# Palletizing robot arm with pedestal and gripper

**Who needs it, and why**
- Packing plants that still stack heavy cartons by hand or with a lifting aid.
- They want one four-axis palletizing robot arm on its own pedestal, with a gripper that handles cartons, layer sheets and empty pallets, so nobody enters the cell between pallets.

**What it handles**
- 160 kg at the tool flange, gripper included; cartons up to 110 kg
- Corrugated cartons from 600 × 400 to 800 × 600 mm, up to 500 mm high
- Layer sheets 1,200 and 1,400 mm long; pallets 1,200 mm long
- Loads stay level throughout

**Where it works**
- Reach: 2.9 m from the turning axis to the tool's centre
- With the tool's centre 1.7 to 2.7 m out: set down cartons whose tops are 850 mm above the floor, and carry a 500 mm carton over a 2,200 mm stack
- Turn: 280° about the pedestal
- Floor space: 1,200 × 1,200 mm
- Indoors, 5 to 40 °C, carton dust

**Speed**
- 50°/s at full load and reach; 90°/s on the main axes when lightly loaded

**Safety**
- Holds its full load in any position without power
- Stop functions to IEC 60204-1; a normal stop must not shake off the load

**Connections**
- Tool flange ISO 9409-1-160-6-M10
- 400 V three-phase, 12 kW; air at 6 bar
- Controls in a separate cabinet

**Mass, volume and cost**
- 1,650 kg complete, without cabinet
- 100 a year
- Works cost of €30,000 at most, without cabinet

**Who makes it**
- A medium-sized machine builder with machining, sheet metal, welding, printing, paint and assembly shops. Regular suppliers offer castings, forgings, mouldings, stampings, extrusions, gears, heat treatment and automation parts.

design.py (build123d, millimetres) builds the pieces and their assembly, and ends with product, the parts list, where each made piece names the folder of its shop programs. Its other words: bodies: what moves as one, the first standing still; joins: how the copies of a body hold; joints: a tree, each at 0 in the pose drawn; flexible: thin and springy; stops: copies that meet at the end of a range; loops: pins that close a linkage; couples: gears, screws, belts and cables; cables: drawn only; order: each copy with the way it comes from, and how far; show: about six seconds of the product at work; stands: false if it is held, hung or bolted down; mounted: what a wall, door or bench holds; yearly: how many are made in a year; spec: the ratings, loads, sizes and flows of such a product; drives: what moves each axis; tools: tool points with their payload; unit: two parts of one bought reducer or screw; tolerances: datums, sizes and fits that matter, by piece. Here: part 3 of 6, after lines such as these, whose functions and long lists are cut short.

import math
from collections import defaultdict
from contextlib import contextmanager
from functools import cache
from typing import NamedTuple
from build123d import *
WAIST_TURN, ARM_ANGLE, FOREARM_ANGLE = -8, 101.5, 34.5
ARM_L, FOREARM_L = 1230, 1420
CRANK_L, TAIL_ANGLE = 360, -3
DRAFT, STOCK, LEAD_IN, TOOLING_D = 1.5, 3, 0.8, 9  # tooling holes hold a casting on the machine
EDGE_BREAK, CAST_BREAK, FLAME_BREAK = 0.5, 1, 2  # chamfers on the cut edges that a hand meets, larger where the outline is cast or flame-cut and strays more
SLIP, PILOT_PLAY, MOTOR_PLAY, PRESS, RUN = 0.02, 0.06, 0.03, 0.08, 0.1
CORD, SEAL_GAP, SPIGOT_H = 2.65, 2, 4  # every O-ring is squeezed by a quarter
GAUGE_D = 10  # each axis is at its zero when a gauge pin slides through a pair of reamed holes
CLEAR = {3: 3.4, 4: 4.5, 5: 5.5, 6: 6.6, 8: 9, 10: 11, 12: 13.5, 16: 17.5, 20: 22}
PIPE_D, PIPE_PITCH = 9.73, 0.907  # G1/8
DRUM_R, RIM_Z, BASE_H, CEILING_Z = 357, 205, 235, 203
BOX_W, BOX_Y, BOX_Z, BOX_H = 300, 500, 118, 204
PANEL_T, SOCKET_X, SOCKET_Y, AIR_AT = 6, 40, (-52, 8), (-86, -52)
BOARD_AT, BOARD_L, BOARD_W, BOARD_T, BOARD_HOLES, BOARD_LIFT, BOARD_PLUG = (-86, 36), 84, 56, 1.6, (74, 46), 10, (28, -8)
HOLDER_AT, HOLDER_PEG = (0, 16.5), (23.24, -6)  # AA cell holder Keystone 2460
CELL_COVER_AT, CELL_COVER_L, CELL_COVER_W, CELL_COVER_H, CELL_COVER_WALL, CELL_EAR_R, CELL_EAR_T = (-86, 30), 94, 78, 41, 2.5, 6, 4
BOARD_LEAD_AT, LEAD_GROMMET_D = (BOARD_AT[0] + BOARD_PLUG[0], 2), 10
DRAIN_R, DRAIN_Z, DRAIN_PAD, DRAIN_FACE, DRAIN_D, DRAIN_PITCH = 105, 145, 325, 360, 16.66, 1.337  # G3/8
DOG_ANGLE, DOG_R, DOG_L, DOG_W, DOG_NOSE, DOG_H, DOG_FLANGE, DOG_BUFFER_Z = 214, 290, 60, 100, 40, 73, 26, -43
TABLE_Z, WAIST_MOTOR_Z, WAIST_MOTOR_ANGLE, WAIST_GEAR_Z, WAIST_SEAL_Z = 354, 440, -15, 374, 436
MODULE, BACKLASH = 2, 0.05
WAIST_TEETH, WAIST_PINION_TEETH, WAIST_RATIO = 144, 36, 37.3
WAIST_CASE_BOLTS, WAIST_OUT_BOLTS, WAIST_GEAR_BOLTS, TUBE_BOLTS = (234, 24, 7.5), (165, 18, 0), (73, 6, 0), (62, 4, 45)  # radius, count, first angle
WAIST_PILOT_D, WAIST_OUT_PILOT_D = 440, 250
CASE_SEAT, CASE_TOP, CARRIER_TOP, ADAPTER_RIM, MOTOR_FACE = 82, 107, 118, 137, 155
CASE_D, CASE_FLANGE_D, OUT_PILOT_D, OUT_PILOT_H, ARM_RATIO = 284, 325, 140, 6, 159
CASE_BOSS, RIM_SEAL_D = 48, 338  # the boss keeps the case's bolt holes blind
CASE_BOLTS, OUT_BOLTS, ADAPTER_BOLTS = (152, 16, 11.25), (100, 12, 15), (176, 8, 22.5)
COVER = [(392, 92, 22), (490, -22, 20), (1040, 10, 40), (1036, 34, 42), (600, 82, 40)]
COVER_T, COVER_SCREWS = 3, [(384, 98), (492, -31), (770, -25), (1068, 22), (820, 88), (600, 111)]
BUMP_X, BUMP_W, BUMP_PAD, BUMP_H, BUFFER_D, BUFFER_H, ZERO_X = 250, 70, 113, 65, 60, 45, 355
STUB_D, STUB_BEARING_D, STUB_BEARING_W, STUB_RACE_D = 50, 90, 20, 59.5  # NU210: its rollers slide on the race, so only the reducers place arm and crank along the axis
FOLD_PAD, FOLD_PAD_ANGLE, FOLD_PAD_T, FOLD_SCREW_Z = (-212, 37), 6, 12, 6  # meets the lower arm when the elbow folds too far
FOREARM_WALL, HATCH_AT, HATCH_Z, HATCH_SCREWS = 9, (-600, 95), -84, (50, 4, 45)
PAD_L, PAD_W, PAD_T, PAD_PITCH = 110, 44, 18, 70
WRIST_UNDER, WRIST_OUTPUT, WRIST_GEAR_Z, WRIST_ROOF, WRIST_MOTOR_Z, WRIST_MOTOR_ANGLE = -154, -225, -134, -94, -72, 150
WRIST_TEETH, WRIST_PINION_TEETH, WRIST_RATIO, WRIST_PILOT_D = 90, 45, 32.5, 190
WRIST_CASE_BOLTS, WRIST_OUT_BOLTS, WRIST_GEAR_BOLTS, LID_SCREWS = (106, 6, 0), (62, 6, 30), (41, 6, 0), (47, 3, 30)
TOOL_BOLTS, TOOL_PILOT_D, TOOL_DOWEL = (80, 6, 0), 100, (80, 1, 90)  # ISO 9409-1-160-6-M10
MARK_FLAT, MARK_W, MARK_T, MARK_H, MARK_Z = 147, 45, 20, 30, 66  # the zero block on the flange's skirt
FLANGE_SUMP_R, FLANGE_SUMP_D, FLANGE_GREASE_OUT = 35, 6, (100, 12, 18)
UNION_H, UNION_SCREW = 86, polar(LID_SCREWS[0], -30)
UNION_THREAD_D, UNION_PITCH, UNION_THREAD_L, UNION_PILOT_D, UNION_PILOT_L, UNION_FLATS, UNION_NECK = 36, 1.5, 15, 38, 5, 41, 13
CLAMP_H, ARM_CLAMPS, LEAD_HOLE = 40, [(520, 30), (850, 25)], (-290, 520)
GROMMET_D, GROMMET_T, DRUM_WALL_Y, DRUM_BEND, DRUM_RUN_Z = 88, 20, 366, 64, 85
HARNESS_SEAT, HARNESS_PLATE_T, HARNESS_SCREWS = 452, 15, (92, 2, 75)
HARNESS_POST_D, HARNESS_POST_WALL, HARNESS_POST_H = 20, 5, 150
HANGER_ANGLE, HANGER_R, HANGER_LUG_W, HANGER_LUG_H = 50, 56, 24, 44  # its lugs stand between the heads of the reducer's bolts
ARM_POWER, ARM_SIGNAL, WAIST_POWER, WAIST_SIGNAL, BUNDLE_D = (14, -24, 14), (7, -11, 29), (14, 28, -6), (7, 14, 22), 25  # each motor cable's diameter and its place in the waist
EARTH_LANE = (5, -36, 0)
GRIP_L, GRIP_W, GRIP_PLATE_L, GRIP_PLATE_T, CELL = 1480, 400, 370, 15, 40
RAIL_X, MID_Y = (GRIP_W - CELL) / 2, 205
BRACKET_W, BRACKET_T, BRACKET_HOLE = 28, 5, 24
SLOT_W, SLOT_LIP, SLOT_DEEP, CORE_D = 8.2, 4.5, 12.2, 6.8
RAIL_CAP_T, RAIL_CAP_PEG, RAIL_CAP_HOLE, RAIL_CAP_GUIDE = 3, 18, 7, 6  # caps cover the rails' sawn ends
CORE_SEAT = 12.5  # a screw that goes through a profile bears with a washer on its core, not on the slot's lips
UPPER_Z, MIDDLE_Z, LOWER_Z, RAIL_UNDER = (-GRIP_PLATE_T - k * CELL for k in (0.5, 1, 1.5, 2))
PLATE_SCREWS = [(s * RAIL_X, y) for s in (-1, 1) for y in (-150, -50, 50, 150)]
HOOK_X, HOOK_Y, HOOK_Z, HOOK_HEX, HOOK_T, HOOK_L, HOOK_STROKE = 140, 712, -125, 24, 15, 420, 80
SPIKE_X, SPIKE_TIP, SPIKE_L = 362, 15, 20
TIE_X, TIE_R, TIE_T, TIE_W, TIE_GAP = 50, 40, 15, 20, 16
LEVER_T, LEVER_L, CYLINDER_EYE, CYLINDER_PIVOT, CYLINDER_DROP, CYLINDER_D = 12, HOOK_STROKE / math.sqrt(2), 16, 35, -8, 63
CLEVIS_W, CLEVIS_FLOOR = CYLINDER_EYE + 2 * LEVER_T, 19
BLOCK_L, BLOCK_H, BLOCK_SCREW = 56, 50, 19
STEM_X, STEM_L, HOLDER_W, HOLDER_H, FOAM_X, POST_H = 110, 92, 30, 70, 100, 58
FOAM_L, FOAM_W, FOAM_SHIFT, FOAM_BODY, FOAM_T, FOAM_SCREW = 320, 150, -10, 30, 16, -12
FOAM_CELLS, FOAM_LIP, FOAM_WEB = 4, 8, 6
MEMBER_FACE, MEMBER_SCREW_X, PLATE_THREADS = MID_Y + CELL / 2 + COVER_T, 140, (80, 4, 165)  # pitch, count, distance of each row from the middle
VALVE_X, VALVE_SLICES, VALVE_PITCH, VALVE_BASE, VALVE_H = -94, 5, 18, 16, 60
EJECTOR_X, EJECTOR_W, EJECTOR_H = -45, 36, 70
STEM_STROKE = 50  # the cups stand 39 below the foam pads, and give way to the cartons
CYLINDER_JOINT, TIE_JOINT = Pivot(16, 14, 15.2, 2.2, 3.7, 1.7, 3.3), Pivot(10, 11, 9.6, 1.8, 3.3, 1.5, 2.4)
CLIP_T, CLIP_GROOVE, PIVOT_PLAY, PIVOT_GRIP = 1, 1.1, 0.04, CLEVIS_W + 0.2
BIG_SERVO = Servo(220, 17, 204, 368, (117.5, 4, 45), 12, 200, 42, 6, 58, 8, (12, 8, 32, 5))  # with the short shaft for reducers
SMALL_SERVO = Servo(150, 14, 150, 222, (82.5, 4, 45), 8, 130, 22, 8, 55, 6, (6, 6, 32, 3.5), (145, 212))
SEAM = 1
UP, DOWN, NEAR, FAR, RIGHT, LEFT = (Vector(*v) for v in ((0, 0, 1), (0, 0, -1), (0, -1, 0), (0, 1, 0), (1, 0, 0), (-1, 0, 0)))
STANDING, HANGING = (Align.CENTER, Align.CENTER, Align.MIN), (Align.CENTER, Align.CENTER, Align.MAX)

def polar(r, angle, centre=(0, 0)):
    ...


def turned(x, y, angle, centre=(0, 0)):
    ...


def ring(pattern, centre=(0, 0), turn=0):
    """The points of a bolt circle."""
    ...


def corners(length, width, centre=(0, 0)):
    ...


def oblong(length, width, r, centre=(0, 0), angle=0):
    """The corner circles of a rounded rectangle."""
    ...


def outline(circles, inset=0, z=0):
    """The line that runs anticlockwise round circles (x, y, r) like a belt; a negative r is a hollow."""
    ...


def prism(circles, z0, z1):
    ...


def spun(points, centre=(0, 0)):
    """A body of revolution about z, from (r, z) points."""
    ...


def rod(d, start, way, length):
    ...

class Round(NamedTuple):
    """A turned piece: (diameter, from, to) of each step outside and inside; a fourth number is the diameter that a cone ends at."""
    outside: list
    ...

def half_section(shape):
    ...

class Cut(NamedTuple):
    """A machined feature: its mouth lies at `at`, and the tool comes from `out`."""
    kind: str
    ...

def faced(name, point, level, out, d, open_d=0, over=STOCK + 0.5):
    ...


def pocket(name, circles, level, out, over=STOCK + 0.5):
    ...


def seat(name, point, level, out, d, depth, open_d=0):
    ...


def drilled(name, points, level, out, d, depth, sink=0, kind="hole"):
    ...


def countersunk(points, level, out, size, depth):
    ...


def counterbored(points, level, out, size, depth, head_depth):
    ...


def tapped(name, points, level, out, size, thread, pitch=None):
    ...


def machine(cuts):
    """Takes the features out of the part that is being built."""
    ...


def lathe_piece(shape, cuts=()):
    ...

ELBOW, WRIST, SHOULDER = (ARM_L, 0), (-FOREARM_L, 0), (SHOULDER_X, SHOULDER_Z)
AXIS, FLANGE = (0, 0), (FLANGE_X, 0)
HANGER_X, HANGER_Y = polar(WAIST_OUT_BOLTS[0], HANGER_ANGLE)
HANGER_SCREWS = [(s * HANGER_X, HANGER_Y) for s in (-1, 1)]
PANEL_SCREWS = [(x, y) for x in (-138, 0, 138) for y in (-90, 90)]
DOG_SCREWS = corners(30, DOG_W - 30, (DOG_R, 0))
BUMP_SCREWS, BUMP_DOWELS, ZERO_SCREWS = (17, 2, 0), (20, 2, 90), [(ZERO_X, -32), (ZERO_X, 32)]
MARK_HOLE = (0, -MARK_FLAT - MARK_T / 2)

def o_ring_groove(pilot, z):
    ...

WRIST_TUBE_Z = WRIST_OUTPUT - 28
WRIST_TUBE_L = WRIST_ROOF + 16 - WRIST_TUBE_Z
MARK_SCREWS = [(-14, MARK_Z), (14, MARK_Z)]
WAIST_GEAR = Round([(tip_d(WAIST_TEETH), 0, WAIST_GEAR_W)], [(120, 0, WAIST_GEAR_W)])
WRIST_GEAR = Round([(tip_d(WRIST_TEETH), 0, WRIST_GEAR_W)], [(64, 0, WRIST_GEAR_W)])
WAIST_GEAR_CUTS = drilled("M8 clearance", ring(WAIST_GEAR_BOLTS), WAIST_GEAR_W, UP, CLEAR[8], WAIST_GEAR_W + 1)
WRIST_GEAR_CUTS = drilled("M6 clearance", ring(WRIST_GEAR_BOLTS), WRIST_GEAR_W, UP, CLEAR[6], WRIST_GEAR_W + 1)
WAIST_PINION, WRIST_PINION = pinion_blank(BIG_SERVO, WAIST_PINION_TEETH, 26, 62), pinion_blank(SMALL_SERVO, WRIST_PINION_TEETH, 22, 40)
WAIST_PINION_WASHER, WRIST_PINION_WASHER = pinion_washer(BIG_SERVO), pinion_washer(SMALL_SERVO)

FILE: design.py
def tooth_outline(teeth):
    """Involute teeth of 20 degrees; one tooth stands on +x."""
    pitch_r, pressure = MODULE * teeth / 2, math.radians(20)
    base_r, root_r, tip_r = pitch_r * math.cos(pressure), pitch_r - 1.25 * MODULE, pitch_r + MODULE + 0.1

    def half(r):
        roll = math.acos(min(base_r / r, 1))
        return math.degrees((math.pi * MODULE / 2 - BACKLASH) / (2 * pitch_r) + math.tan(pressure) - pressure - math.tan(roll) + roll)

    low = root_r + 0.3 * MODULE
    flank = [(root_r, half(low) + math.degrees(0.25 * MODULE / root_r)), *((r, half(r)) for r in (low, pitch_r, tip_r))]
    edges = []
    for k in range(teeth):
        a, b = ([polar(r, 360 * k / teeth + s * h) for r, h in flank] for s in (-1, 1))
        edges += [Edge.make_line(*a[:2]), Edge.make_three_point_arc(*a[1:]), Edge.make_line(a[3], b[3]), Edge.make_three_point_arc(*b[:0:-1]), Edge.make_line(b[1], b[0]),
                  Edge.make_line(b[0], polar(root_r, 360 * (k + 1) / teeth - flank[0][1]))]
    return Face(Wire(edges))


def keyway_reach(servo):
    return servo.shaft / 2 + servo.key[1] - servo.key[3] + 0.3


def spur_gear(blank, teeth, cuts=(), servo=None):
    with BuildPart() as gear:
        revolve(half_section(blank), Axis.Z)
        machine(cuts)
        if servo:
            Box(keyway_reach(servo), servo.key[0], 200, align=(Align.MIN, Align.CENTER, Align.CENTER), mode=Mode.SUBTRACT)
        extrude(tooth_outline(teeth), 100, both=True, mode=Mode.INTERSECT)
    return gear.part


def make_waist_centre_gear():
    return spur_gear(WAIST_GEAR, WAIST_TEETH, WAIST_GEAR_CUTS)


def make_wrist_centre_gear():
    return spur_gear(WRIST_GEAR, WRIST_TEETH, WRIST_GEAR_CUTS)


def make_waist_pinion():
    return spur_gear(WAIST_PINION, WAIST_PINION_TEETH, servo=BIG_SERVO)


def make_wrist_pinion():
    return spur_gear(WRIST_PINION, WRIST_PINION_TEETH, servo=SMALL_SERVO)


def make_waist_pinion_washer():
    return lathe_piece(WAIST_PINION_WASHER)


def make_wrist_pinion_washer():
    return lathe_piece(WRIST_PINION_WASHER)


# ---------------------------------------------------------------- blocks and sheet

WAIST_DOG = ((DOG_R - DOG_L / 2, -DOG_W / 2, -DOG_H), (DOG_R + DOG_L / 2, DOG_W / 2, DOG_FLANGE))  # its flange is let into the turntable, whose slot takes the blow
WAIST_DOG_CUTS = (counterbored(DOG_SCREWS, 0, DOWN, 12, DOG_FLANGE + 1, 13)
                  + [c for out in (NEAR, FAR) for c in pocket("nose flank", oblong(DOG_L + 26, DOG_H + 13, 11, (DOG_R, -(DOG_H + 13) / 2)), out.Y * DOG_NOSE / 2, out, (DOG_W - DOG_NOSE) / 2)
                     + tapped("buffer stud", [(DOG_R, DOG_BUFFER_Z)], out.Y * DOG_NOSE / 2, out, 10, 18)])
STOP_BLOCK, BUFFER_Z = ((-32, -BUMP_W / 2, 0), (32, BUMP_W / 2, BUMP_H)), 36
STOP_BLOCK_CUTS = (counterbored(ring(BUMP_SCREWS), BUMP_H, UP, 12, BUMP_H + 1, 13) + drilled("dowel hole", ring(BUMP_DOWELS), 0, DOWN, 16 + SLIP, 24, kind="ream")
                   + [c for out in (NEAR, FAR) for c in tapped("buffer stud", [(0, BUFFER_Z)], out.Y * BUMP_W / 2, out, 10, 18)])
ZERO_BLOCK = ((ZERO_X - 18, -48, 0), (ZERO_X + 18, 48, 12))  # a ledge for a spirit level, which shows the arm upright before the gauge pin is tried
ZERO_BLOCK_CUTS = counterbored(ZERO_SCREWS, 12, UP, 6, 13, 6.5)
MARK = ((-MARK_W / 2, -MARK_FLAT - MARK_T, MARK_Z - MARK_H / 2), (MARK_W / 2, -MARK_FLAT, MARK_Z + MARK_H / 2))
MARK_CUTS = counterbored(MARK_SCREWS, -MARK_FLAT - MARK_T, NEAR, 6, MARK_T + 1, 6.5) + drilled("gauge hole", [MARK_HOLE], MARK_Z + MARK_H / 2, UP, GAUGE_D, MARK_H + 1, kind="ream")
BLOCK_SCREWS = [(0, -BLOCK_SCREW), (0, BLOCK_SCREW)]
HOOK_BEARING = ((-CELL / 2, -BLOCK_L / 2, -BLOCK_H), (CELL / 2, BLOCK_L / 2, 0))
HOOK_BEARING_CUTS = drilled("M8 clearance", BLOCK_SCREWS, 0, UP, CLEAR[8], BLOCK_H + 1) + drilled("bush seat", [(0, HOOK_Z - RAIL_UNDER)], CELL / 2, RIGHT, 23, CELL + 1, kind="ream")
# Each cylinder eye lies in a clevis, on a pin in double shear: the full 1870 N bend the pin to 23 MPa, and press the cheeks at 5 MPa.
CYLINDER_MOUNT = ((-CLEVIS_W / 2, 0, -30), (CLEVIS_W / 2, 50, 30))
MOUNT_SCREWS = [(0, s * CELL / 2) for s in (-1, 1)]
CYLINDER_MOUNT_CUTS = (counterbored(MOUNT_SCREWS, CLEVIS_FLOOR, FAR, 8, CLEVIS_FLOOR + 1, 8.5)
                       + drilled("pin hole", [(CYLINDER_PIVOT, CYLINDER_DROP)], -CLEVIS_W / 2, LEFT, CYLINDER_JOINT.d, CLEVIS_W + 1, kind="ream"))
CUP_HOLDER = ((-HOLDER_W / 2, -HOLDER_W / 2, -HOLDER_H), (HOLDER_W / 2, HOLDER_W / 2, 0))
HOLDER_PORT = -26
CUP_HOLDER_CUTS = (tapped("fixing screw", [AXIS], 0, UP, 8, 13) + tapped("plunger thread", [AXIS], -HOLDER_H, DOWN, 20, 19, 1.5) + drilled("vacuum way", [AXIS], -HOLDER_H, DOWN, 18.5, 49, kind="flat")
                   + tapped("hose port", [(0, HOLDER_PORT)], -HOLDER_W / 2, NEAR, PIPE_D, 9, PIPE_PITCH))


def block(box, cuts):
    """A length of flat bar between two corners."""
    low, high = map(Vector, box)
    with BuildPart() as piece:
        with Locations(low):
            Box(*(high - low), align=Align.MIN)
        machine(cuts)
    return piece.part


def make_waist_dog():
    return block(WAIST_DOG, WAIST_DOG_CUTS)


def make_stop_block():
    return block(STOP_BLOCK, STOP_BLOCK_CUTS)


def make_zero_block():
    return block(ZERO_BLOCK, ZERO_BLOCK_CUTS)


def make_flange_zero_block():
    return block(MARK, MARK_CUTS)


def make_hook_bearing_block():
    return block(HOOK_BEARING, HOOK_BEARING_CUTS)


def make_cylinder_mount():
    with BuildPart() as mount:
        add(block(CYLINDER_MOUNT, CYLINDER_MOUNT_CUTS))
        with Locations((0, CLEVIS_FLOOR)):
            Box(CYLINDER_EYE, CELL, 2 * CELL, align=(Align.CENTER, Align.MIN, Align.CENTER), mode=Mode.SUBTRACT)
    return mount.part


def make_cup_holder():
    return block(CUP_HOLDER, CUP_HOLDER_CUTS)


COVER_CUTS = countersunk(COVER_SCREWS, COVER_T, UP, 4, COVER_T + 1)
FAR_COVER_CUTS = countersunk(COVER_SCREWS, 0, DOWN, 4, COVER_T + 1) + drilled("clamp stud", ARM_CLAMPS, 0, DOWN, CLEAR[6], COVER_T + 1)
HATCH = oblong(116, 116, 57)
HATCH_CUTS = drilled("M4 clearance", ring(HATCH_SCREWS), COVER_T, UP, CLEAR[4], COVER_T + 1) + drilled("clamp stud", [AXIS], COVER_T, UP, CLEAR[6], COVER_T + 1)
HARNESS_HOLDER = [c for p in ring(HARNESS_SCREWS) for c in ((*p, 14), (0, 0, 60))]
HARNESS_HOLDER_CUTS = drilled("M8 clearance", ring(HARNESS_SCREWS), HARNESS_PLATE_T, UP, CLEAR[8], HARNESS_PLATE_T + 1)
HANGER_SEAT = CEILING_Z - HANGER_LUG_H
HANGER_SIDE = [(HANGER_X - 8, HANGER_SEAT - 6, -6), *oblong(HANGER_LUG_W, HANGER_LUG_H, 3, (HANGER_X, CEILING_Z - HANGER_LUG_H / 2))[1:], (HANGER_X - HANGER_LUG_W / 2 - 6, CEILING_Z - 16, -6)]
HANGER = [(0, DRUM_RUN_Z, HANGER_R), *HANGER_SIDE, (0, DRUM_RUN_Z + HANGER_R + 60, -60), *((-x, y, r) for x, y, r in HANGER_SIDE[::-1])]
HANGER_CUTS = drilled("M8 clearance", [(x, HARNESS_PLATE_T / 2) for x, _ in HANGER_SCREWS], CEILING_Z, FAR, CLEAR[8], HANGER_LUG_H + 1)
PANEL = oblong(BOX_W - 2, BOX_H - 2, 13)
PANEL_WINDOWS = [oblong(112, 36, 3, (SOCKET_X, y)) for y in SOCKET_Y]  # for bulkhead housings of size 24B
SOCKET_SCREWS = [p for y in SOCKET_Y for p in corners(130, 32, (SOCKET_X, y))]
BOARD_SCREWS, EARTH_AT = corners(*BOARD_HOLES, BOARD_AT), (90, 60)
CELL_EARS = (CELL_COVER_W / 2 + CELL_EAR_R, 2, 90)
CELL_COVER_SCREWS = ring(CELL_EARS, CELL_COVER_AT)
PANEL_CUTS = (drilled("M6 clearance", PANEL_SCREWS, PANEL_T, UP, CLEAR[6], PANEL_T + 1) + tapped("socket screw", SOCKET_SCREWS, PANEL_T, UP, 4, 8)
              + tapped("board screw", BOARD_SCREWS, PANEL_T, UP, 3, 8) + tapped("air inlet", [AIR_AT], PANEL_T, UP, 16, 10, 1.5) + tapped("earth screw", [EARTH_AT], PANEL_T, UP, 6, 9)
              + tapped("cell cover screw", CELL_COVER_SCREWS, PANEL_T, UP, 4, 8) + drilled("lead hole", [BOARD_LEAD_AT], PANEL_T, UP, LEAD_GROMMET_D, PANEL_T + 1))
HOOK_ARM = [(0, 0, 26), (HOOK_L - 14, -12, 14), (HOOK_L - 6, 70, 6), (HOOK_L - 40, 22, -12), (60, 60, -50)]
HOOK_ARM_CUTS = (tapped("set screw", [(0, HOOK_T / 2)], -26, NEAR, 6, 17)
                 + drilled("key way to the spike", [(SPIKE_X, HOOK_T / 2)], -26, NEAR, 8.5, 15) + tapped("spike", [(SPIKE_X, HOOK_T / 2)], 10, FAR, 8, 25))

LEVER, TIE_LEVER = ([(0, 0, 25), (*polar(r, 135), joint.eye)] for r, joint in ((LEVER_L, CYLINDER_JOINT), (TIE_R, TIE_JOINT)))  # two of each make a clevis
LEVER_CUTS, TIE_LEVER_CUTS = (tapped("set screw", [(0, LEVER_T / 2)], -25, NEAR, 6, 16) + drilled("pin hole", [lever[1][:2]], LEVER_T, UP, joint.d, LEVER_T + 1, kind="ream")
                              for lever, joint in ((LEVER, CYLINDER_JOINT), (TIE_LEVER, TIE_JOINT)))
# The tie link runs from above one hook shaft to below the other: the hooks close together, and hold the pallet in the middle
TIE_PINS = {"far": polar(TIE_R, 45, (HOOK_Y, HOOK_Z)), "near": polar(TIE_R, -45, (-HOOK_Y, HOOK_Z))}
TIE_L = math.dist(*TIE_PINS.values())
TIE_LINK = ((-TIE_W / 2 - 2, -TIE_W / 2, 0), (TIE_L + TIE_W / 2 + 2, TIE_W / 2, TIE_T))
TIE_LINK_CUTS = drilled("bush seat", [AXIS, (TIE_L, 0)], TIE_T, UP, 12, TIE_T + 1, kind="ream")
HEX_HOLE = HOOK_HEX + 0.25  # broached, with room for the bar as it is sold; each hub's set screw takes up the play
GRIP_PLATE = oblong(GRIP_W, GRIP_PLATE_L, 8)
GRIP_PLATE_CUTS = (seat("centring seat", AXIS, GRIP_PLATE_T, UP, TOOL_PILOT_D, 7, 84) + drilled("M10 clearance", ring(TOOL_BOLTS), GRIP_PLATE_T, UP, CLEAR[10], GRIP_PLATE_T + 1)
                   + drilled("dowel hole", ring(TOOL_DOWEL), GRIP_PLATE_T, UP, 10, GRIP_PLATE_T + 1, kind="ream")
                   + drilled("M8 clearance", PLATE_SCREWS, GRIP_PLATE_T, UP, CLEAR[8], GRIP_PLATE_T + 1, kind="tooling")
                   + tapped("equipment thread", [(PLATE_THREADS[0] * (k - (PLATE_THREADS[1] - 1) / 2), s * PLATE_THREADS[2]) for k in range(PLATE_THREADS[1]) for s in (-1, 1)], GRIP_PLATE_T, UP, 8, GRIP_PLATE_T + 3))
VALVE_SCREWS = [(s * (VALVE_SLICES * VALVE_PITCH / 2 + 8), 0) for s in (-1, 1)]
MEMBER_COVER, MEMBER_SCREWS = oblong(GRIP_W - 2 * CELL - 1, 2 * CELL, 2), [(s * MEMBER_SCREW_X, CELL / 2) for s in (-1, 1)]
MEMBER_COVER_CUTS = drilled("M8 clearance", [*MEMBER_SCREWS, *MOUNT_SCREWS, *((x - VALVE_X, -CELL / 2) for x, _ in VALVE_SCREWS)], COVER_T, UP, CLEAR[8], COVER_T + 1)


def sheet(circles, thickness, cuts, windows=(), bore=0, hexagon=0, chamfered=()):
    with BuildPart() as piece:
        with BuildSketch():
            add(Face(outline(circles)))
            for window in windows:
                add(Face(outline(window)), mode=Mode.SUBTRACT)
            if bore:
                Circle(bore / 2, mode=Mode.SUBTRACT)
            if hexagon:
                RegularPolygon(hexagon / 2, 6, major_radius=False, mode=Mode.SUBTRACT)
        extrude(amount=thickness)
        for out in chamfered:
            chamfer(piece.faces().sort_by(Axis((0, 0, 0), out))[-1].outer_wire().edges(), EDGE_BREAK)
        machine(cuts)
    return piece.part


def make_near_arm_cover():
    return sheet(COVER, COVER_T, COVER_CUTS, chamfered=(UP,))


def make_far_arm_cover():
    return sheet(COVER, COVER_T, FAR_COVER_CUTS, chamfered=(DOWN,))


def make_forearm_hatch():
    return sheet(HATCH, COVER_T, HATCH_CUTS)


def make_harness_holder():
    return sheet(HARNESS_HOLDER, HARNESS_PLATE_T, HARNESS_HOLDER_CUTS, bore=GROMMET_D)


def make_harness_hanger():
    with BuildPart() as hanger:
        add(sheet(HANGER, HARNESS_PLATE_T, HANGER_CUTS))
        with Locations((0, DRUM_RUN_Z)):
            Hole(GROMMET_D / 2)
    return hanger.part


def make_harness_post():
    with BuildPart() as post:
        Cylinder(HARNESS_POST_D / 2, HARNESS_POST_H, align=STANDING)
        Hole(HARNESS_POST_D / 2 - HARNESS_POST_WALL)
    return post.part


def make_cell_cover():
    # The backup cell lies outside the box of the 400 V contacts. It is changed behind two screws, with the controller on, so the encoders keep their count
    with BuildPart() as cover:
        with BuildSketch():
            RectangleRounded(CELL_COVER_L, CELL_COVER_W, 2 * CELL_COVER_WALL)
        extrude(amount=CELL_COVER_H)
        fillet(cover.edges().group_by(Axis.Z)[-1], CELL_COVER_WALL)
        with BuildSketch():
            SlotCenterToCenter(2 * CELL_EARS[0], 2 * CELL_EAR_R, rotation=CELL_EARS[2])
            with Locations(*ring(CELL_EARS)):
                Circle(CLEAR[4] / 2, mode=Mode.SUBTRACT)
        extrude(amount=CELL_EAR_T)
        with BuildSketch():
            RectangleRounded(CELL_COVER_L - 2 * CELL_COVER_WALL, CELL_COVER_W - 2 * CELL_COVER_WALL, CELL_COVER_WALL)
        extrude(amount=CELL_COVER_H - CELL_COVER_WALL, mode=Mode.SUBTRACT)
    return cover.part


def make_connector_plate():
    return sheet(PANEL, PANEL_T, PANEL_CUTS, PANEL_WINDOWS)


def make_hook_arm():
    return sheet(HOOK_ARM, HOOK_T, HOOK_ARM_CUTS, hexagon=HEX_HOLE, chamfered=(UP, DOWN))


def make_hook_lever():
    return sheet(LEVER, LEVER_T, LEVER_CUTS, hexagon=HEX_HOLE)


def make_tie_lever():
    return sheet(TIE_LEVER, LEVER_T, TIE_LEVER_CUTS, hexagon=HEX_HOLE)


def make_tie_link():
    return block(TIE_LINK, TIE_LINK_CUTS)


def make_gripper_plate():
    return sheet(GRIP_PLATE, GRIP_PLATE_T, GRIP_PLATE_CUTS, bore=84, chamfered=(UP, DOWN))


def make_member_cover():
    return sheet(MEMBER_COVER, COVER_T, MEMBER_COVER_CUTS)


def make_backup_board():
    # The bare board; it carries a cell in its holder, a socket, and a diode and a resistor for each encoder
    with BuildPart() as board:
        Box(BOARD_L, BOARD_W, BOARD_T, align=STANDING)
        with Locations(*corners(*BOARD_HOLES)):
            Hole(1.6)
        with Locations(*[(HOLDER_AT[0] + s * HOLDER_PEG[0], HOLDER_AT[1] + s * HOLDER_PEG[1]) for s in (-1, 1)]):
            Hole(1.32)
    return board.part


# ---------------------------------------------------------------- gripper frame

CROSS_L = GRIP_W - 2 * CELL
HOOK_SHOULDER = CROSS_L / 2 - 0.2
HOOK_SHAFT = Round([(20 - PILOT_PLAY, -GRIP_W / 2, -HOOK_SHOULDER), (28, -HOOK_SHOULDER, HOOK_SHOULDER), (20 - PILOT_PLAY, HOOK_SHOULDER, GRIP_W / 2)])
END_L = CROSS_L - 0.4
FRAME_SCREWS = corners(CELL, 2 * MID_Y)  # up and along the rail


def through_core(points, out):
    return drilled("M8 clearance", points, CELL / 2, out, CLEAR[8], CELL + 1) + drilled("washer seat", points, CELL / 2, out, 17, CORE_SEAT, kind="flat")


RAIL_CUTS = through_core(FRAME_SCREWS, RIGHT)


def cell_centres(cells):
    return [(0, CELL * (k - (cells - 1) / 2)) for k in range(cells)]


MID_MEMBER_CUTS = [c for out in (UP, DOWN) for c in tapped("end thread", cell_centres(2), out.Z * CROSS_L / 2, out, 8, 24)]
END_MEMBER_CUTS = through_core([(0, s * STEM_X) for s in (-1, 1)], FAR)
PROFILE_VOID = [(-16, -5), (-9, -5), (-3, -12), (3, -12), (9, -5), (16, -5), (16, 5), (9, 5), (3, 12), (-3, 12), (-9, 5), (-16, 5)]


def profile_points(cells):
    """The outline of a slotted profile, one or two cells high."""
    half = [(SLOT_W / 2, 0), (SLOT_W / 2, SLOT_LIP), (10, SLOT_LIP), (10, 6.5), (4.6, SLOT_DEEP)]
    slot = [(-a, b) for a, b in half] + half[::-1]
    points = []
    for turn in range(4):
        reach, count = (CELL / 2, cells) if turn % 2 == 0 else (cells * CELL / 2, 1)
        side = [(reach, 2 - count * CELL / 2), *((reach - b, y + a) for _, y in cell_centres(count) for a, b in slot), (reach, count * CELL / 2 - 2)]
        points += [turned(x, y, 90 * turn) for x, y in side]
    return points


def profile(cells, length, cuts):
    with BuildPart() as bar:
        with BuildSketch(Plane.XY.offset(-length / 2)):
            Polygon(*profile_points(cells), align=None)
            with Locations(*cell_centres(cells)):
                Circle(CORE_D / 2, mode=Mode.SUBTRACT)
            if cells == 2:
                Polygon(*PROFILE_VOID, align=None, mode=Mode.SUBTRACT)
        extrude(amount=length)
        machine(cuts)
    return bar.part


RAIL_CAP_CUTS = [c for core, out in zip(cell_centres(2), (UP, DOWN)) for c in drilled("cap peg hole", [core], out.Z * GRIP_L / 2, out, RAIL_CAP_HOLE, RAIL_CAP_PEG + 2, kind="ream")]


def make_gripper_rail():
    return profile(2, GRIP_L, RAIL_CUTS + RAIL_CAP_CUTS)


def make_middle_cross_member():
    return profile(2, CROSS_L, MID_MEMBER_CUTS)


def make_end_cross_member():
    return profile(1, END_L, END_MEMBER_CUTS)


def make_hook_shaft():
    with BuildPart() as shaft:
        revolve(half_section(HOOK_SHAFT), Axis.Z)
        with BuildSketch():
            RegularPolygon(HOOK_HEX / 2, 6, major_radius=False)
        extrude(amount=GRIP_W, both=True, mode=Mode.INTERSECT)
    return shaft.part


# ---------------------------------------------------------------- bought: servo motors and reducers


def servo_levels(servo):
    """Where the winding room, the rear shield and the brake end."""
    return [round(servo.length * share) for share in (0.62, 0.67, 0.82)]


def servo_housing(servo):
    winding, shield, _ = servo_levels(servo)
    bevel = servo.body - (servo.bolts[0] - 0.85 * servo.screw) * math.sqrt(2)
    with BuildPart() as housing:
        Box(servo.body, servo.body, servo.length, align=STANDING)
        chamfer(housing.edges().filter_by(Axis.Z), bevel)
        section = housing.faces().sort_by(Axis.Z)[0]
        for level in servo.seams:
            with BuildSketch(Plane.XY.offset(level)):
                add(section)
                offset(amount=-SEAM, kind=Kind.INTERSECTION, mode=Mode.SUBTRACT)
            extrude(amount=SEAM, both=True, mode=Mode.SUBTRACT)
        with BuildSketch():
            RectangleRounded(servo.flange, servo.flange, 0.1 * servo.flange)
            with Locations(*ring(servo.bolts)):
                Circle(CLEAR[servo.screw] / 2, mode=Mode.SUBTRACT)
        extrude(amount=servo.flange_t)
        Cylinder((servo.spigot - MOTOR_PLAY) / 2, SPIGOT_H, align=HANGING)
        with Locations((0, -servo.body / 2, 0.84 * servo.length)):  # keyed sockets for power with brake, and for the encoder
            Box(0.4 * servo.body, 24, 0.18 * servo.length)
            with GridLocations(0.2 * servo.body, 0, 2, 1):
                Cylinder(0.075 * servo.body, 56, rotation=(90, 0, 0))
        with Locations((0, -servo.body / 2, 0.38 * servo.length)):
            Box(0.4 * servo.body, 10, 0.5 * servo.length)
        with Locations((0, 0, servo.flange_t)):  # the inside
            Cylinder(0.44 * servo.body, winding - servo.flange_t, align=STANDING, mode=Mode.SUBTRACT)
        with Locations((0, 0, shield)):
            Cylinder(0.44 * servo.body, servo.length - shield - 5, align=STANDING, mode=Mode.SUBTRACT)
        Cylinder((servo.shaft + 10 + RUN) / 2, 2 * shield, mode=Mode.SUBTRACT)
    return housing.part


def servo_stator(servo):
    low, high = servo.flange_t + 4, servo_levels(servo)[0] - 4
    return lathe_piece(Round([(0.78 * servo.body, low, low + 18), (0.88 * servo.body, low + 18, high - 18), (0.78 * servo.body, high - 18, high)], [(0.5 * servo.body + 2, low, high)], 3))


def servo_brake(servo):
    _, shield, top = servo_levels(servo)
    return lathe_piece(Round([(0.7 * servo.body, shield, top - 14), (0.6 * servo.body, top - 14, top - 8), (0.7 * servo.body, top - 8, top)], [(servo.shaft + RUN, shield, top)], 1))


def servo_encoder(servo):
    low = servo_levels(servo)[2]
    return lathe_piece(Round([(72, low, low + 5), (58, low + 5, low + 32)], [(10 + RUN, low, low + 32)], 1))


def key_place(servo):
    return Location(Plane((servo.shaft / 2 - servo.key[3], 0, -(servo.shoulder + servo.tip) / 2), x_dir=UP, z_dir=RIGHT))


def servo_rotor(servo):
    winding, shield, brake = servo_levels(servo)
    journal, front, back = servo.shaft + 10, servo.flange_t + RUN, winding - RUN
    shape = Round([(servo.shaft - SLIP, -servo.tip, -servo.shoulder), (journal, -servo.shoulder, front), (journal + 12, front, front + 22), (0.5 * servo.body, front + 22, back - 22),
                   (journal + 12, back - 22, back), (journal, back, shield - 1), (servo.shaft, shield - 1, brake - 1), (10, brake - 1, brake + 26)])
    with BuildPart() as rotor:
        add(lathe_piece(shape, tapped("end screw", [AXIS], -servo.tip, DOWN, servo.end_screw, 20)))
        add(key_place(servo) * parallel_key(servo), mode=Mode.SUBTRACT)
    return rotor.part


def parallel_key(servo):
    width, height, length, _ = servo.key
    with BuildPart() as key:
        with BuildSketch():
            SlotOverall(length, width)
        extrude(amount=height)
    return key.part


# Each reducer is its case, its carrier with the cycloidal discs, and its input
def gearing(d, low, high, play=0):
    """The steps between carrier and case: two main bearings, and the pin ring between them."""
    third = round((high - low) / 3)
    return [(d + 2 * play, low, low + third + play), (d - 24 + 2 * play, low + third + play, high - third - play), (d + 2 * play, high - third - play, high)]


def o_ring(bore):
    with BuildPart() as seal:
        Torus((bore + CORD) / 2, CORD / 2)
    return seal.part


WAIST_GROOVE, ARM_GROOVE, WRIST_GROOVE, FACE_SEAL_D = 123.5, 70, 74.5, 232
WAIST_FLANGE = TABLE_Z - BASE_H
WAIST_CASE = Round([(430, 14, 36), (452, 36, 57), (496, 57, WAIST_FLANGE), (WAIST_PILOT_D - PILOT_PLAY, WAIST_FLANGE, 128)], gearing(390, 14, 128, RUN), 1)
WAIST_CASE_CUTS = counterbored(ring(WAIST_CASE_BOLTS), 36, DOWN, 12, 84, 34) + o_ring_groove(WAIST_PILOT_D, WAIST_GROOVE)
WAIST_CARRIER = Round([(WAIST_OUT_PILOT_D - PILOT_PLAY, -8, 0), (400, 0, 13), (380, 13, 14), *gearing(390, 14, 128)], [(100 + RUN, -8, 12), (132 + RUN, 12, 100), (150, 100, 116), (132 + RUN, 116, 122), (172, 122, 128)], 0)
WAIST_CARRIER_CUTS = tapped("output bolt", ring(WAIST_OUT_BOLTS), 0, DOWN, 16, 30) + tapped("tube screw", ring(TUBE_BOLTS), -8, DOWN, 6, 14) + tapped("grease drain", [(DRAIN_R, 0)], -8, DOWN, DRAIN_D, 14, DRAIN_PITCH)
WAIST_INPUT_FACE = WAIST_GEAR_Z - BASE_H
WAIST_INPUT = Round([(132, 14, 100 + RUN), (148, 100 + RUN, 116 - RUN), (132, 116 - RUN, 125), (166, 125, WAIST_INPUT_FACE), (120 - SLIP, WAIST_INPUT_FACE, 151)], [(106, 14, 151)])
WAIST_INPUT_CUTS = tapped("gear screw", ring(WAIST_GEAR_BOLTS), WAIST_INPUT_FACE, UP, 8, 14)
ARM_CASE = Round([(CASE_D - PILOT_PLAY, 10, CASE_SEAT), (CASE_FLANGE_D - MOTOR_PLAY, CASE_SEAT, CASE_TOP), (280, CASE_TOP, CARRIER_TOP)], gearing(256, 10, CARRIER_TOP, RUN), 1)
ARM_CASE_CUTS = drilled("case bolt", ring(CASE_BOLTS), CASE_TOP, UP, CLEAR[12], CASE_TOP - CASE_SEAT) + o_ring_groove(CASE_D, ARM_GROOVE)
BOLT_SEAT, INPUT_END = 96, 62
ARM_CARRIER = Round([(OUT_PILOT_D - PILOT_PLAY, -5, 0), (250, 0, 10), *gearing(256, 10, CARRIER_TOP)], [(128, -5, 2), (72, 2, 26), (38, 26, 88), (66, 88, CARRIER_TOP)])
ARM_CARRIER_CUTS = (drilled("through bolt", ring(OUT_BOLTS), CARRIER_TOP, UP, CLEAR[16], CARRIER_TOP + 1) + drilled("head room", ring(OUT_BOLTS), CARRIER_TOP, UP, 26, CARRIER_TOP - BOLT_SEAT, kind="flat")
                    + faced("O-ring groove", AXIS, SEAL_GAP, DOWN, FACE_SEAL_D + 6, FACE_SEAL_D - 1.2, over=SEAL_GAP)
                    + drilled("grease way", ring((55, 3, 0)), CARRIER_TOP, UP, 12, CARRIER_TOP, kind="flat"))  # the gaps round discs and crank bearings
INPUT_FLOOR, INPUT_TOP = MOTOR_FACE - BIG_SERVO.tip - 1, MOTOR_FACE - BIG_SERVO.shoulder
ARM_INPUT = Round([(36, INPUT_END, 90), (60, 90, INPUT_TOP)], [(CLEAR[8], INPUT_END, INPUT_FLOOR), (BIG_SERVO.shaft, INPUT_FLOOR, INPUT_TOP)])
WRIST_FLANGE = WRIST_UNDER - WRIST_OUTPUT
WRIST_CASE = Round([(188, 6, WRIST_FLANGE - 20), (232, WRIST_FLANGE - 20, WRIST_FLANGE), (WRIST_PILOT_D - PILOT_PLAY, WRIST_FLANGE, 78)], gearing(168, 6, 78, RUN), 1)
WRIST_CASE_CUTS = drilled("case bolt", ring(WRIST_CASE_BOLTS), WRIST_FLANGE, UP, CLEAR[10], 20) + o_ring_groove(WRIST_PILOT_D, WRIST_GROOVE)
WRIST_CARRIER = Round([(90 - PILOT_PLAY, -4, 0), (160, 0, 6), *gearing(168, 6, 78)], [(54, -4, 20), (68 + RUN, 20, 58), (82, 58, 70), (68 + RUN, 70, 78)], 0)
WRIST_CARRIER_CUTS = (tapped("output bolt", ring(WRIST_OUT_BOLTS), 0, DOWN, 12, 21)
                      + [Cut("flat", "grease way", Vector(*polar(FLANGE_SUMP_R, a), -6), -Vector(*polar(0.2, a), 1).normalized(), FLANGE_SUMP_D, 90) for a in (0, 120, 240)])  # the gaps round discs and crank bearings
WRIST_INPUT_FACE = WRIST_GEAR_Z - WRIST_OUTPUT
WRIST_INPUT = Round([(68, 22, 58 + RUN), (80, 58 + RUN, 70 - RUN), (68, 70 - RUN, 80), (96, 80, WRIST_INPUT_FACE), (64 - SLIP, WRIST_INPUT_FACE, 101)], [(55, 22, 101)])
WRIST_INPUT_CUTS = tapped("gear screw", ring(WRIST_GEAR_BOLTS), WRIST_INPUT_FACE, UP, 6, 11)
O_RINGS = {"Waist": WAIST_PILOT_D - 2 * SEAL_GAP, "Arm": CASE_D - 2 * SEAL_GAP, "Wrist": WRIST_PILOT_D - 2 * SEAL_GAP, "Tube": 96, "Lid": 76, "Output": FACE_SEAL_D, "Adapter": RIM_SEAL_D - 6,
           "Waist motor": BIG_SERVO.spigot - 6, "Wrist motor": SMALL_SERVO.spigot - 6, "Flange": 84}  # their bores


def make_arm_reducer_input():
    with BuildPart() as gear:
        revolve(half_section(ARM_INPUT), Axis.Z)
        with Locations((0, 0, INPUT_FLOOR)):
            Box(keyway_reach(BIG_SERVO), BIG_SERVO.key[0], 60, align=(Align.MIN, Align.CENTER, Align.MIN), mode=Mode.SUBTRACT)
    return gear.part


# ---------------------------------------------------------------- bought: bearings, seals, fasteners, pneumatics


def outer_ring(b):
    slope = math.tan(math.radians(b.angle))
    with BuildPart() as cup:
        Cylinder(b.od / 2, b.cup, align=STANDING)
        chamfer(cup.edges().filter_by(GeomType.CIRCLE).sort_by(Axis.Z)[0], 1)
        Cone(0.04 - b.apex * slope, 0.04 + (b.cup - b.apex) * slope, b.cup, align=STANDING, mode=Mode.SUBTRACT)
    return cup.part


def inner_ring(b):
    half = math.radians(b.angle - b.lean)  # the roller's own taper
    slope = math.tan(math.radians(b.lean) - half)
    low, high = b.width - 0.87 * b.cone, b.width - 0.19 * b.cone  # the raceway lies between two ribs
    r_low, r_high = (low - b.apex) * slope + 0.05, (high - b.apex) * slope + 0.05
    with BuildPart() as cone:
        with Locations(*[Rot(0, 0, 360 * k / b.rollers) * Pos(0, 0, b.apex) * Rot(0, b.lean, 0) * Pos(0, 0, b.reach) for k in range(b.rollers)]):
            Cone((b.reach - 0.33 * b.cone) * math.tan(half), (b.reach + 0.33 * b.cone) * math.tan(half), 0.66 * b.cone)
        with BuildSketch(Plane.XZ):
            Polygon((b.bore / 2, b.width - b.cone), (r_low + 0.12 * b.roller, b.width - b.cone), (r_low + 0.12 * b.roller, low), (r_low, low), (r_high, high),
                    (r_high + 0.35 * b.roller, high), (r_high + 0.35 * b.roller, b.width), (b.bore / 2 + 1, b.width), (b.bore / 2, b.width - 1), align=None)
        revolve(axis=Axis.Z)
    return cone.part


STUB_INNER_RING = Round([(STUB_RACE_D, 0, STUB_BEARING_W)], [(STUB_D, 0, STUB_BEARING_W)], 1)


def make_stub_outer_ring():
    roller, rib = 11, 4
    with BuildPart() as outer:
        revolve(half_section(Round([(STUB_BEARING_D, 0, STUB_BEARING_W)], [(78, 0, rib), (STUB_RACE_D + 2 * roller - 0.2, rib, STUB_BEARING_W - rib), (78, STUB_BEARING_W - rib, STUB_BEARING_W)])), Axis.Z)
        with Locations((0, 0, STUB_BEARING_W / 2)), PolarLocations((STUB_RACE_D + roller + SLIP) / 2, 16):
            Cylinder(roller / 2, STUB_BEARING_W - 2 * rib)
    return outer.part


def shaft_seal(d, od, w):
    """The air side lies on z = 0."""
    r, h = d / 2, (od - d) / 2
    case = [(0.93, 0), (1, 0.1), (1, 0.9), (0.93, 1), (0.76, 1), (0.72, 0.95), (0.72, 0.28)]
    lip = [(0.3, 0.28), (0.25, 0.42), (0.4, 0.66), (0.36, 0.88), (0.23, 0.95), (0, 0.72), (0.205, 0.28), (0.22, 0)]
    with BuildPart() as seal:
        add(spun([(r + a * h, b * w) for a, b in case] + [(r + a * w, b * w) for a, b in lip]))
    return seal.part


HEAD = {3: (5.5, 2.5), 4: (7, 3), 5: (8.5, 4), 6: (10, 5), 8: (13, 6), 10: (16, 8), 12: (18, 10), 16: (24, 14), 20: (30, 17)}  # ISO 4762: head, key


def socket_screw(side, top, key, depth):
    with BuildPart() as screw:
        add(spun(side))
        with BuildSketch(Plane.XY.offset(top)):
            RegularPolygon(key / 2, 6, major_radius=False)
        extrude(amount=-depth, mode=Mode.SUBTRACT)
    return screw.part


def standard_screw(name):
    """A cap, countersunk or set screw by its standard's name."""
    standard, size = name.split(" M")
    d, length = map(int, size.split("x"))
    head, key = HEAD[d]
    shank = [(0, -length), (d / 2 - 0.6, -length), (d / 2, 0.6 - length)]
    if standard == "ISO4762":
        return socket_screw(shank + [(d / 2, 0), (head / 2, 0), (head / 2, 0.9 * d), (head / 2 - 0.09 * d, d), (0, d)], d, key, 0.55 * d)
    if standard == "ISO10642":
        return socket_screw(shank + [(d / 2, -0.62 * d), (1.12 * d, 0), (0, 0)], 0, 0.64 * d, 0.45 * d)
    return socket_screw(shank + [(d / 2, 0), (0, 0)], 0, d / 2, 0.55 * d)


def make_hook_spike():
    return socket_screw([(0, -SPIKE_L), (0.4, -SPIKE_L), (4, 3.6 - SPIKE_L), (4, 0), (0, 0)], 0, 4, 4.4)


def make_outlet_plug():
    return socket_screw([(0, -8), (PIPE_D / 2 - 0.6, -8), (PIPE_D / 2, -7.4), (PIPE_D / 2, 0), (0, 0)], 0, 5, 4)


def clevis_pin(joint):
    d, beyond = joint.d - PIVOT_PLAY, PIVOT_GRIP + CLIP_GROOVE
    with BuildPart() as pin:
        revolve(half_section(Round([(joint.d + 4, -3, 0), (d, 0, PIVOT_GRIP), (joint.groove, PIVOT_GRIP, beyond), (d, beyond, CLEVIS_W + 4)], edge=0)), Axis.Z)
        chamfer(pin.faces().sort_by(Axis.Z)[-1].outer_wire().edges(), 1)
    return pin.part


def circlip(joint):
    inner, across = joint.groove / 2, joint.gap / 2 + joint.hole
    with BuildPart() as clip:
        with BuildSketch():
            with Locations((0, 0.2 * joint.back)):
                Circle(inner + 0.8 * joint.back)
            Rectangle(2 * (across + joint.hole), inner + joint.lug + 1, align=(Align.CENTER, Align.MAX))
            Circle(inner + joint.lug, mode=Mode.INTERSECT)
            Circle(inner, mode=Mode.SUBTRACT)
            Rectangle(joint.gap, joint.d, align=(Align.CENTER, Align.MAX), mode=Mode.SUBTRACT)
            with Locations((0, -math.sqrt((inner + joint.lug - joint.hole) ** 2 - across ** 2))), GridLocations(2 * across, 0, 2, 1):
                Circle(joint.hole / 2, mode=Mode.SUBTRACT)
        extrude(amount=CLIP_T)
    return clip.part


def dowel(d, length):
    return lathe_piece(Round([(d, 0, length)], edge=d / 10))


def lock_nut(d, od, height):
    with BuildPart() as nut:
        revolve(half_section(Round([(od, 0, height)], [(d, 0, height)], 1)), Axis.Z)
        with PolarLocations(od / 2, 4):
            Box(6, 7, 3 * height, mode=Mode.SUBTRACT)
    return nut.part


def buffer_body(d, height):
    return lathe_piece(Round([(d, 3, height - 8), (d, height - 8, height, d - 10)], edge=0))


def buffer_stud(d, size, length):
    return lathe_piece(Round([(size, -length, 0), (d, 0, 3)]))


def make_rod_buffer():
    with BuildPart() as pad:
        Box(PAD_L, PAD_W, PAD_T, align=STANDING)
        chamfer(pad.edges().group_by(Axis.Z)[-1], 3)
        with Locations((0, 0, PAD_T)), GridLocations(PAD_PITCH, 0, 2, 1):
            CounterBoreHole(CLEAR[6] / 2, 5.5, PAD_T - 6)
    return pad.part


def make_fold_buffer():
    with BuildPart() as pad:
        Box(PAD_L, PAD_W, FOLD_PAD_T, align=STANDING)
        chamfer(pad.edges().group_by(Axis.Z)[-1], 2)
        with Locations((0, 0, FOLD_PAD_T)), GridLocations(PAD_PITCH, 0, 2, 1):
            CounterBoreHole(CLEAR[6] / 2, 7, FOLD_PAD_T - FOLD_SCREW_Z)
        machine(countersunk([(s * PAD_PITCH / 2, 0) for s in (-1, 1)], FOLD_SCREW_Z, UP, 6, FOLD_SCREW_Z + 1))
    return pad.part


UNION_Z = WRIST_TUBE_Z + WRIST_TUBE_L  # the cable tube's mouth
UNION_FOOT = WRIST_ROOF + 10 - UNION_Z
# The rotor is screwed into the cable tube by its hexagon, at 40 N m, so no force passes its bearings. With it out, lid and seal lift off, and the tube comes down with the tool flange.
UNION_THREAD = (UNION_THREAD_D, UNION_PITCH, -UNION_PILOT_L - UNION_THREAD_L, -UNION_PILOT_L)
UNION_ROTOR = Round([(UNION_THREAD_D, *UNION_THREAD[2:]), (UNION_PILOT_D - MOTOR_PLAY, -UNION_PILOT_L, 0), (50, 0, 3), (36, 3, 40), (44, 40, 60), (36, 60, UNION_H - 10)])


def make_union_rotor():
    with BuildPart() as rotor:
        revolve(half_section(UNION_ROTOR), Axis.Z)
        with BuildSketch():
            RegularPolygon(UNION_FLATS / 2, 6, major_radius=False)
        extrude(amount=UNION_NECK)
    return rotor.part


def make_union_stator():
    with BuildPart() as stator:
        add(spun([(18 + RUN, UNION_NECK + 1), (32, UNION_NECK + 1), (32, UNION_H - 2), (30, UNION_H), (0, UNION_H), (0, UNION_H - 9), (18 + RUN, UNION_H - 9), (18 + RUN, 60 + RUN), (22 + RUN, 60 + RUN), (22 + RUN, 40 - RUN), (18 + RUN, 40 - RUN)]))
        with BuildSketch(Plane.XZ.rotated((0, 0, -30))):  # torque arm
            Polygon((30, UNION_NECK + 6), (30, UNION_NECK + 3), (37, UNION_NECK + 3), (37, UNION_FOOT), (53, UNION_FOOT), (53, UNION_FOOT + 3), (40, UNION_FOOT + 3), (40, UNION_NECK + 6), align=None)
        extrude(amount=7, both=True)
        machine(drilled("M4 clearance", [UNION_SCREW], UNION_FOOT + 3, UP, CLEAR[4], 4))
    return stator.part


def hex_fitting(d, thread, flats, height, bore=0, nose=0):
    """A plug or tube fitting; its thread points down from z = 0."""
    with BuildPart() as fitting:
        with BuildSketch():
            RegularPolygon(flats / 2, 6, major_radius=False)
        extrude(amount=height)
        Cylinder(d / 2, thread, align=HANGING)
        if bore:
            Cylinder(flats / 2 - 0.5, height + nose, align=STANDING)
            Hole(bore / 2)
    return fitting.part


def make_clamp_nut():
    with BuildPart() as nut:
        with BuildSketch():
            RegularPolygon(5, 6, major_radius=False)
            Circle(3, mode=Mode.SUBTRACT)
        extrude(amount=5.2)
    return nut.part


def make_harness_clamp():
    with BuildPart() as clamp:
        add(spun([(0, -12), (3, -12), (3, 0), (10, 0), (10, 4), (6, 8), (6, CLAMP_H - 14), (0, CLAMP_H - 14)]))
        with Locations(Location((0, 0, CLAMP_H), (0, 90, 0))):
            Cylinder(17, 16)
            Cylinder(13, 16, mode=Mode.SUBTRACT)
    return clamp.part


def make_harness_grommet():
    lanes = [(BUNDLE_D, 0, 0), EARTH_LANE, WAIST_POWER, WAIST_SIGNAL, *((d, x, s * z) for d, x, z in (ARM_POWER, ARM_SIGNAL) for s in (1, -1))]
    return lathe_piece(Round([(GROMMET_D + PRESS, 0, GROMMET_T)], edge=1.5), [c for d, x, z in lanes for c in drilled("cable hole", [(x, -z)], GROMMET_T, UP, d, GROMMET_T + 1)])


LUG_REACH, LUG_H, LUG_T, STAR_T = 12, 14, 1, 0.7


def make_earth_lug():
    with BuildPart() as lug:
        add(prism([(0, 0, 5.5), (LUG_REACH, 0, 3.5)], 0, LUG_T))
        Hole(3.2)
        with Locations((LUG_REACH, 0)):
            Cylinder(3.2, LUG_H, align=STANDING)
    return lug.part


def base_socket(rows, pin_d, key_side):
    """Twelve pins a row. The two sockets have their keys at opposite ends and on the same side, so that neither takes the other's plug."""
    with BuildPart() as socket:
        with BuildSketch():
            RectangleRounded(140, 43, 4)
            with Locations(*corners(130, 32)):
                Circle(CLEAR[4] / 2, mode=Mode.SUBTRACT)
        extrude(amount=4)
        Box(120, 43, 28, align=STANDING)
        Box(108, 34, 20, align=HANGING)
        with Locations((0, 0, 12)):
            Box(110, 35, 20, align=STANDING, mode=Mode.SUBTRACT)
            with GridLocations(8, 28 / rows, 12, rows):
                Cylinder(pin_d / 2, 11, align=STANDING)
            with Locations((key_side * 52, 15)):  # key
                Box(6, 5, 14, align=STANDING)
    return socket.part


def make_slot_nut():
    with BuildPart() as nut:
        with BuildSketch(Plane.YZ.offset(-8)):
            Polygon((-6.75, 0), (-6.75, -4), (-4.35, -6.4), (4.35, -6.4), (6.75, -4), (6.75, 0), (3.9, 0), (3.9, 1.2), (-3.9, 1.2), (-3.9, 0), align=None)
        extrude(amount=22)
        with Locations((11.65, 0, -5.95)):
            Sphere(1.75)
        Hole(4)
    return nut.part


def make_rail_end_cap():
    with BuildPart() as cap:
        with BuildSketch():
            RectangleRounded(CELL, 2 * CELL, 2)
        extrude(amount=RAIL_CAP_T)
        fillet(cap.edges().group_by(Axis.Z)[-1], 1)
        for centre, d in zip(cell_centres(2), (RAIL_CAP_HOLE + PRESS, RAIL_CAP_GUIDE)):  # one peg holds the cap, and the thinner one keeps it from turning
            with Locations(centre):
                Cylinder(d / 2, RAIL_CAP_PEG, align=HANGING)
        chamfer(cap.edges().group_by(Axis.Z)[0], LEAD_IN)
    return cap.part

def make_angle_bracket():
    with BuildPart() as bracket:
        with BuildSketch():
            Polygon((0, 0), (CELL, 0), (CELL, BRACKET_T), (BRACKET_T, CELL), (0, CELL), align=None)
        extrude(amount=BRACKET_W / 2, both=True)
        with Locations((BRACKET_T, BRACKET_T)):
            Box(CELL, CELL, BRACKET_W - 8, align=(Align.MIN, Align.MIN, Align.CENTER), mode=Mode.SUBTRACT)
        machine([c for out in (RIGHT, FAR) for c in drilled("M8 clearance", [(BRACKET_HOLE, 0)], BRACKET_T, out, CLEAR[8], BRACKET_T + 1)])
    return bracket.part


HOOK_PIN = polar(LEVER_L, 45, (HOOK_Y, HOOK_Z))
CYLINDER_PIN = (MEMBER_FACE + CYLINDER_PIVOT, MIDDLE_Z + CYLINDER_DROP)
CYLINDER_L = math.dist(HOOK_PIN, CYLINDER_PIN)  # eye to eye, run out
CYLINDER_TILT = math.degrees(math.atan2(HOOK_PIN[1] - CYLINDER_PIN[1], HOOK_PIN[0] - CYLINDER_PIN[0]))
PISTON_Z, CYLINDER_PORTS, PORT_R = 60 + HOOK_STROKE, (50, 180, 115), CYLINDER_D / 2 + 10  # two for air, and the sensor's
FOAM_INLET, FOAM_BLOW_OFF, FOAM_SWITCH = -45, -68, 0
FOAM_CELL = ((FOAM_L - 2 * FOAM_LIP + FOAM_WEB) / FOAM_CELLS - FOAM_WEB, FOAM_W - 2 * FOAM_LIP)


def cylinder_eye(z, way):
    """Adds a pivot eye to the part that is being built."""
    with Locations((0, 0, z + way * 20)):
        Box(CYLINDER_EYE - 0.2, 18, 40)
    with Locations(Location((0, 0, z), (0, 90, 0))):
        Cylinder(CYLINDER_JOINT.eye, CYLINDER_EYE - 0.2)
        Cylinder(CYLINDER_JOINT.d / 2, CYLINDER_EYE, mode=Mode.SUBTRACT)


def make_cylinder_barrel():
    with BuildPart() as tube:
        bore, wall, cap = (CYLINDER_D / 2 + t for t in (0, 1.5, 3.5))
        add(spun([(0, 25), (cap, 25), (cap, 58), (wall, 58), (wall, PISTON_Z + 22), (cap, PISTON_Z + 22), (cap, 195), (22.5, 195), (22.5, 215), (10.05, 215), (10.05, PISTON_Z + 20), (bore, PISTON_Z + 20), (bore, 60), (0, 60)]))
        cylinder_eye(0, 1)
        with Locations(*[Location((0, PORT_R - 2, z), (90, 0, 0)) for z in CYLINDER_PORTS[:2]]):  # pilot check valves with flow control: if air or a hose fails, they shut the air in
            Cylinder(7, 22)
        with Locations((0, PORT_R - 3, CYLINDER_PORTS[2])):  # position sensor: open, on a pallet, or folded
            Box(14, 12, HOOK_STROKE + 10)
    return tube.part


def make_cylinder_rod():
    with BuildPart() as piston:
        add(spun([(0, PISTON_Z), ((CYLINDER_D - RUN) / 2, PISTON_Z), ((CYLINDER_D - RUN) / 2, PISTON_Z + 20), (10, PISTON_Z + 20), (10, CYLINDER_L - 38), (0, CYLINDER_L - 38)]))
        cylinder_eye(CYLINDER_L, -1)
    return piston.part


PLUNGER_BODY = Round([(20, -40, 16), (18, 16, 38)], [(14 + PILOT_PLAY, -40, -20), (16, -20, STEM_STROKE - 15), (6, STEM_STROKE - 15, 38)], 0)
PLUNGER_ROD = Round([(14, -STEM_L, -20), (16 - RUN, -20, -15)], [(6, -STEM_L, -15)], 0)
PLUNGER_ROD_CUTS = tapped("cup thread", [AXIS], -STEM_L, DOWN, PIPE_D, 10, PIPE_PITCH)


def make_plunger_body():
    with BuildPart() as body:
        revolve(half_section(PLUNGER_BODY), Axis.Z)
        with BuildSketch():
            RegularPolygon(12, 6, major_radius=False)
            Circle(9, mode=Mode.SUBTRACT)
        extrude(amount=-6)
    return body.part


def make_cup_fitting():
    with BuildPart() as fitting:
        with BuildSketch():
            RegularPolygon(7, 6, major_radius=False)
        extrude(amount=-5)
        add(spun([(0, 7.5), (PIPE_D / 2, 7.5), (PIPE_D / 2, -1), (4, -1), (4, -8.5), (4.85, -8.5), (4, -11.3), (4, -12), (0, -12)]))
        Hole(2)
    return fitting.part


def make_suction_cup():
    with BuildPart() as cup:
        add(spun([(4, -5), (7, -5), (7, -10.6), (18.5, -14.5), (25, -20.25), (25, -21), (16.5, -16.6), (4, -16.6), (4, -11.3), (4.85, -8.5), (4, -8.5)]))
    return cup.part


def make_foam_pad_body():
    with BuildPart() as body:
        with Locations((0, FOAM_SHIFT)):
            Box(FOAM_L, FOAM_W, FOAM_BODY, align=HANGING)
        chamfer(body.edges().filter_by(Axis.X).group_by(Axis.Z)[-1], 5)
        with Locations((0, FOAM_INLET), (0, FOAM_BLOW_OFF)):  # air inlets of the built-in ejector and of the blow-off
            Cylinder(8, 42, align=STANDING)
        with Locations((0, FOAM_SWITCH)):  # vacuum sensor
            Box(16, 24, 28, align=STANDING)
        machine(counterbored([(-FOAM_X, 0), (FOAM_X, 0)], -FOAM_BODY, DOWN, 8, FOAM_BODY + 1, FOAM_BODY + FOAM_SCREW))
    return body.part


def make_foam_pad_mat():
    with BuildPart() as mat:
        Box(FOAM_L, FOAM_W, FOAM_T, align=HANGING)
        with GridLocations(FOAM_CELL[0] + FOAM_WEB, 0, FOAM_CELLS, 1):
            Box(*FOAM_CELL, FOAM_T, align=HANGING, mode=Mode.SUBTRACT)
    return mat.part


EJECTOR_PORTS, EJECTOR_NOSE = [(-9, HOLDER_PORT), (9, HOLDER_PORT), (-9, -58), (9, -58), (-9, -42)], 4  # to the two cups, for air, the switch's socket, and the blow-off on the cups' side of the check valve


def make_sheet_ejector():
    with BuildPart() as ejector:
        Box(EJECTOR_W, EJECTOR_W, EJECTOR_H, align=HANGING)
        chamfer(ejector.edges().filter_by(Axis.Z), 2)
        Hole(CLEAR[8] / 2)
        add([rod(11, (x, -EJECTOR_W / 2, z), NEAR, EJECTOR_NOSE) for x, z in EJECTOR_PORTS])
    return ejector.part


VALVE_SOCKET, VALVE_PLUG, VALVE_AIR = 4, -VALVE_PITCH, -2 * VALVE_PITCH


def make_valve_island():
    with BuildPart() as island:
        Box(VALVE_SLICES * VALVE_PITCH + 34, 56, VALVE_BASE, align=STANDING)
        with Locations(*VALVE_SCREWS):
            Hole(CLEAR[8] / 2)
        with Locations((0, 0, VALVE_BASE)), GridLocations(VALVE_PITCH, 0, VALVE_SLICES, 1):
            Box(VALVE_PITCH - 2, 52, VALVE_H - VALVE_BASE, align=STANDING)
        add([rod(d, (x, -26, VALVE_H - 10), NEAR, VALVE_SOCKET) for x, d in ((VALVE_PLUG, 13), (VALVE_AIR, 15))])  # keyed M12 socket, air inlet
    return island.part


# ---------------------------------------------------------------- places and order of assembly

CRANK_ANGLE = FOREARM_ANGLE + TAIL_ANGLE
ELBOW_AT = polar(ARM_L, ARM_ANGLE, SHOULDER)
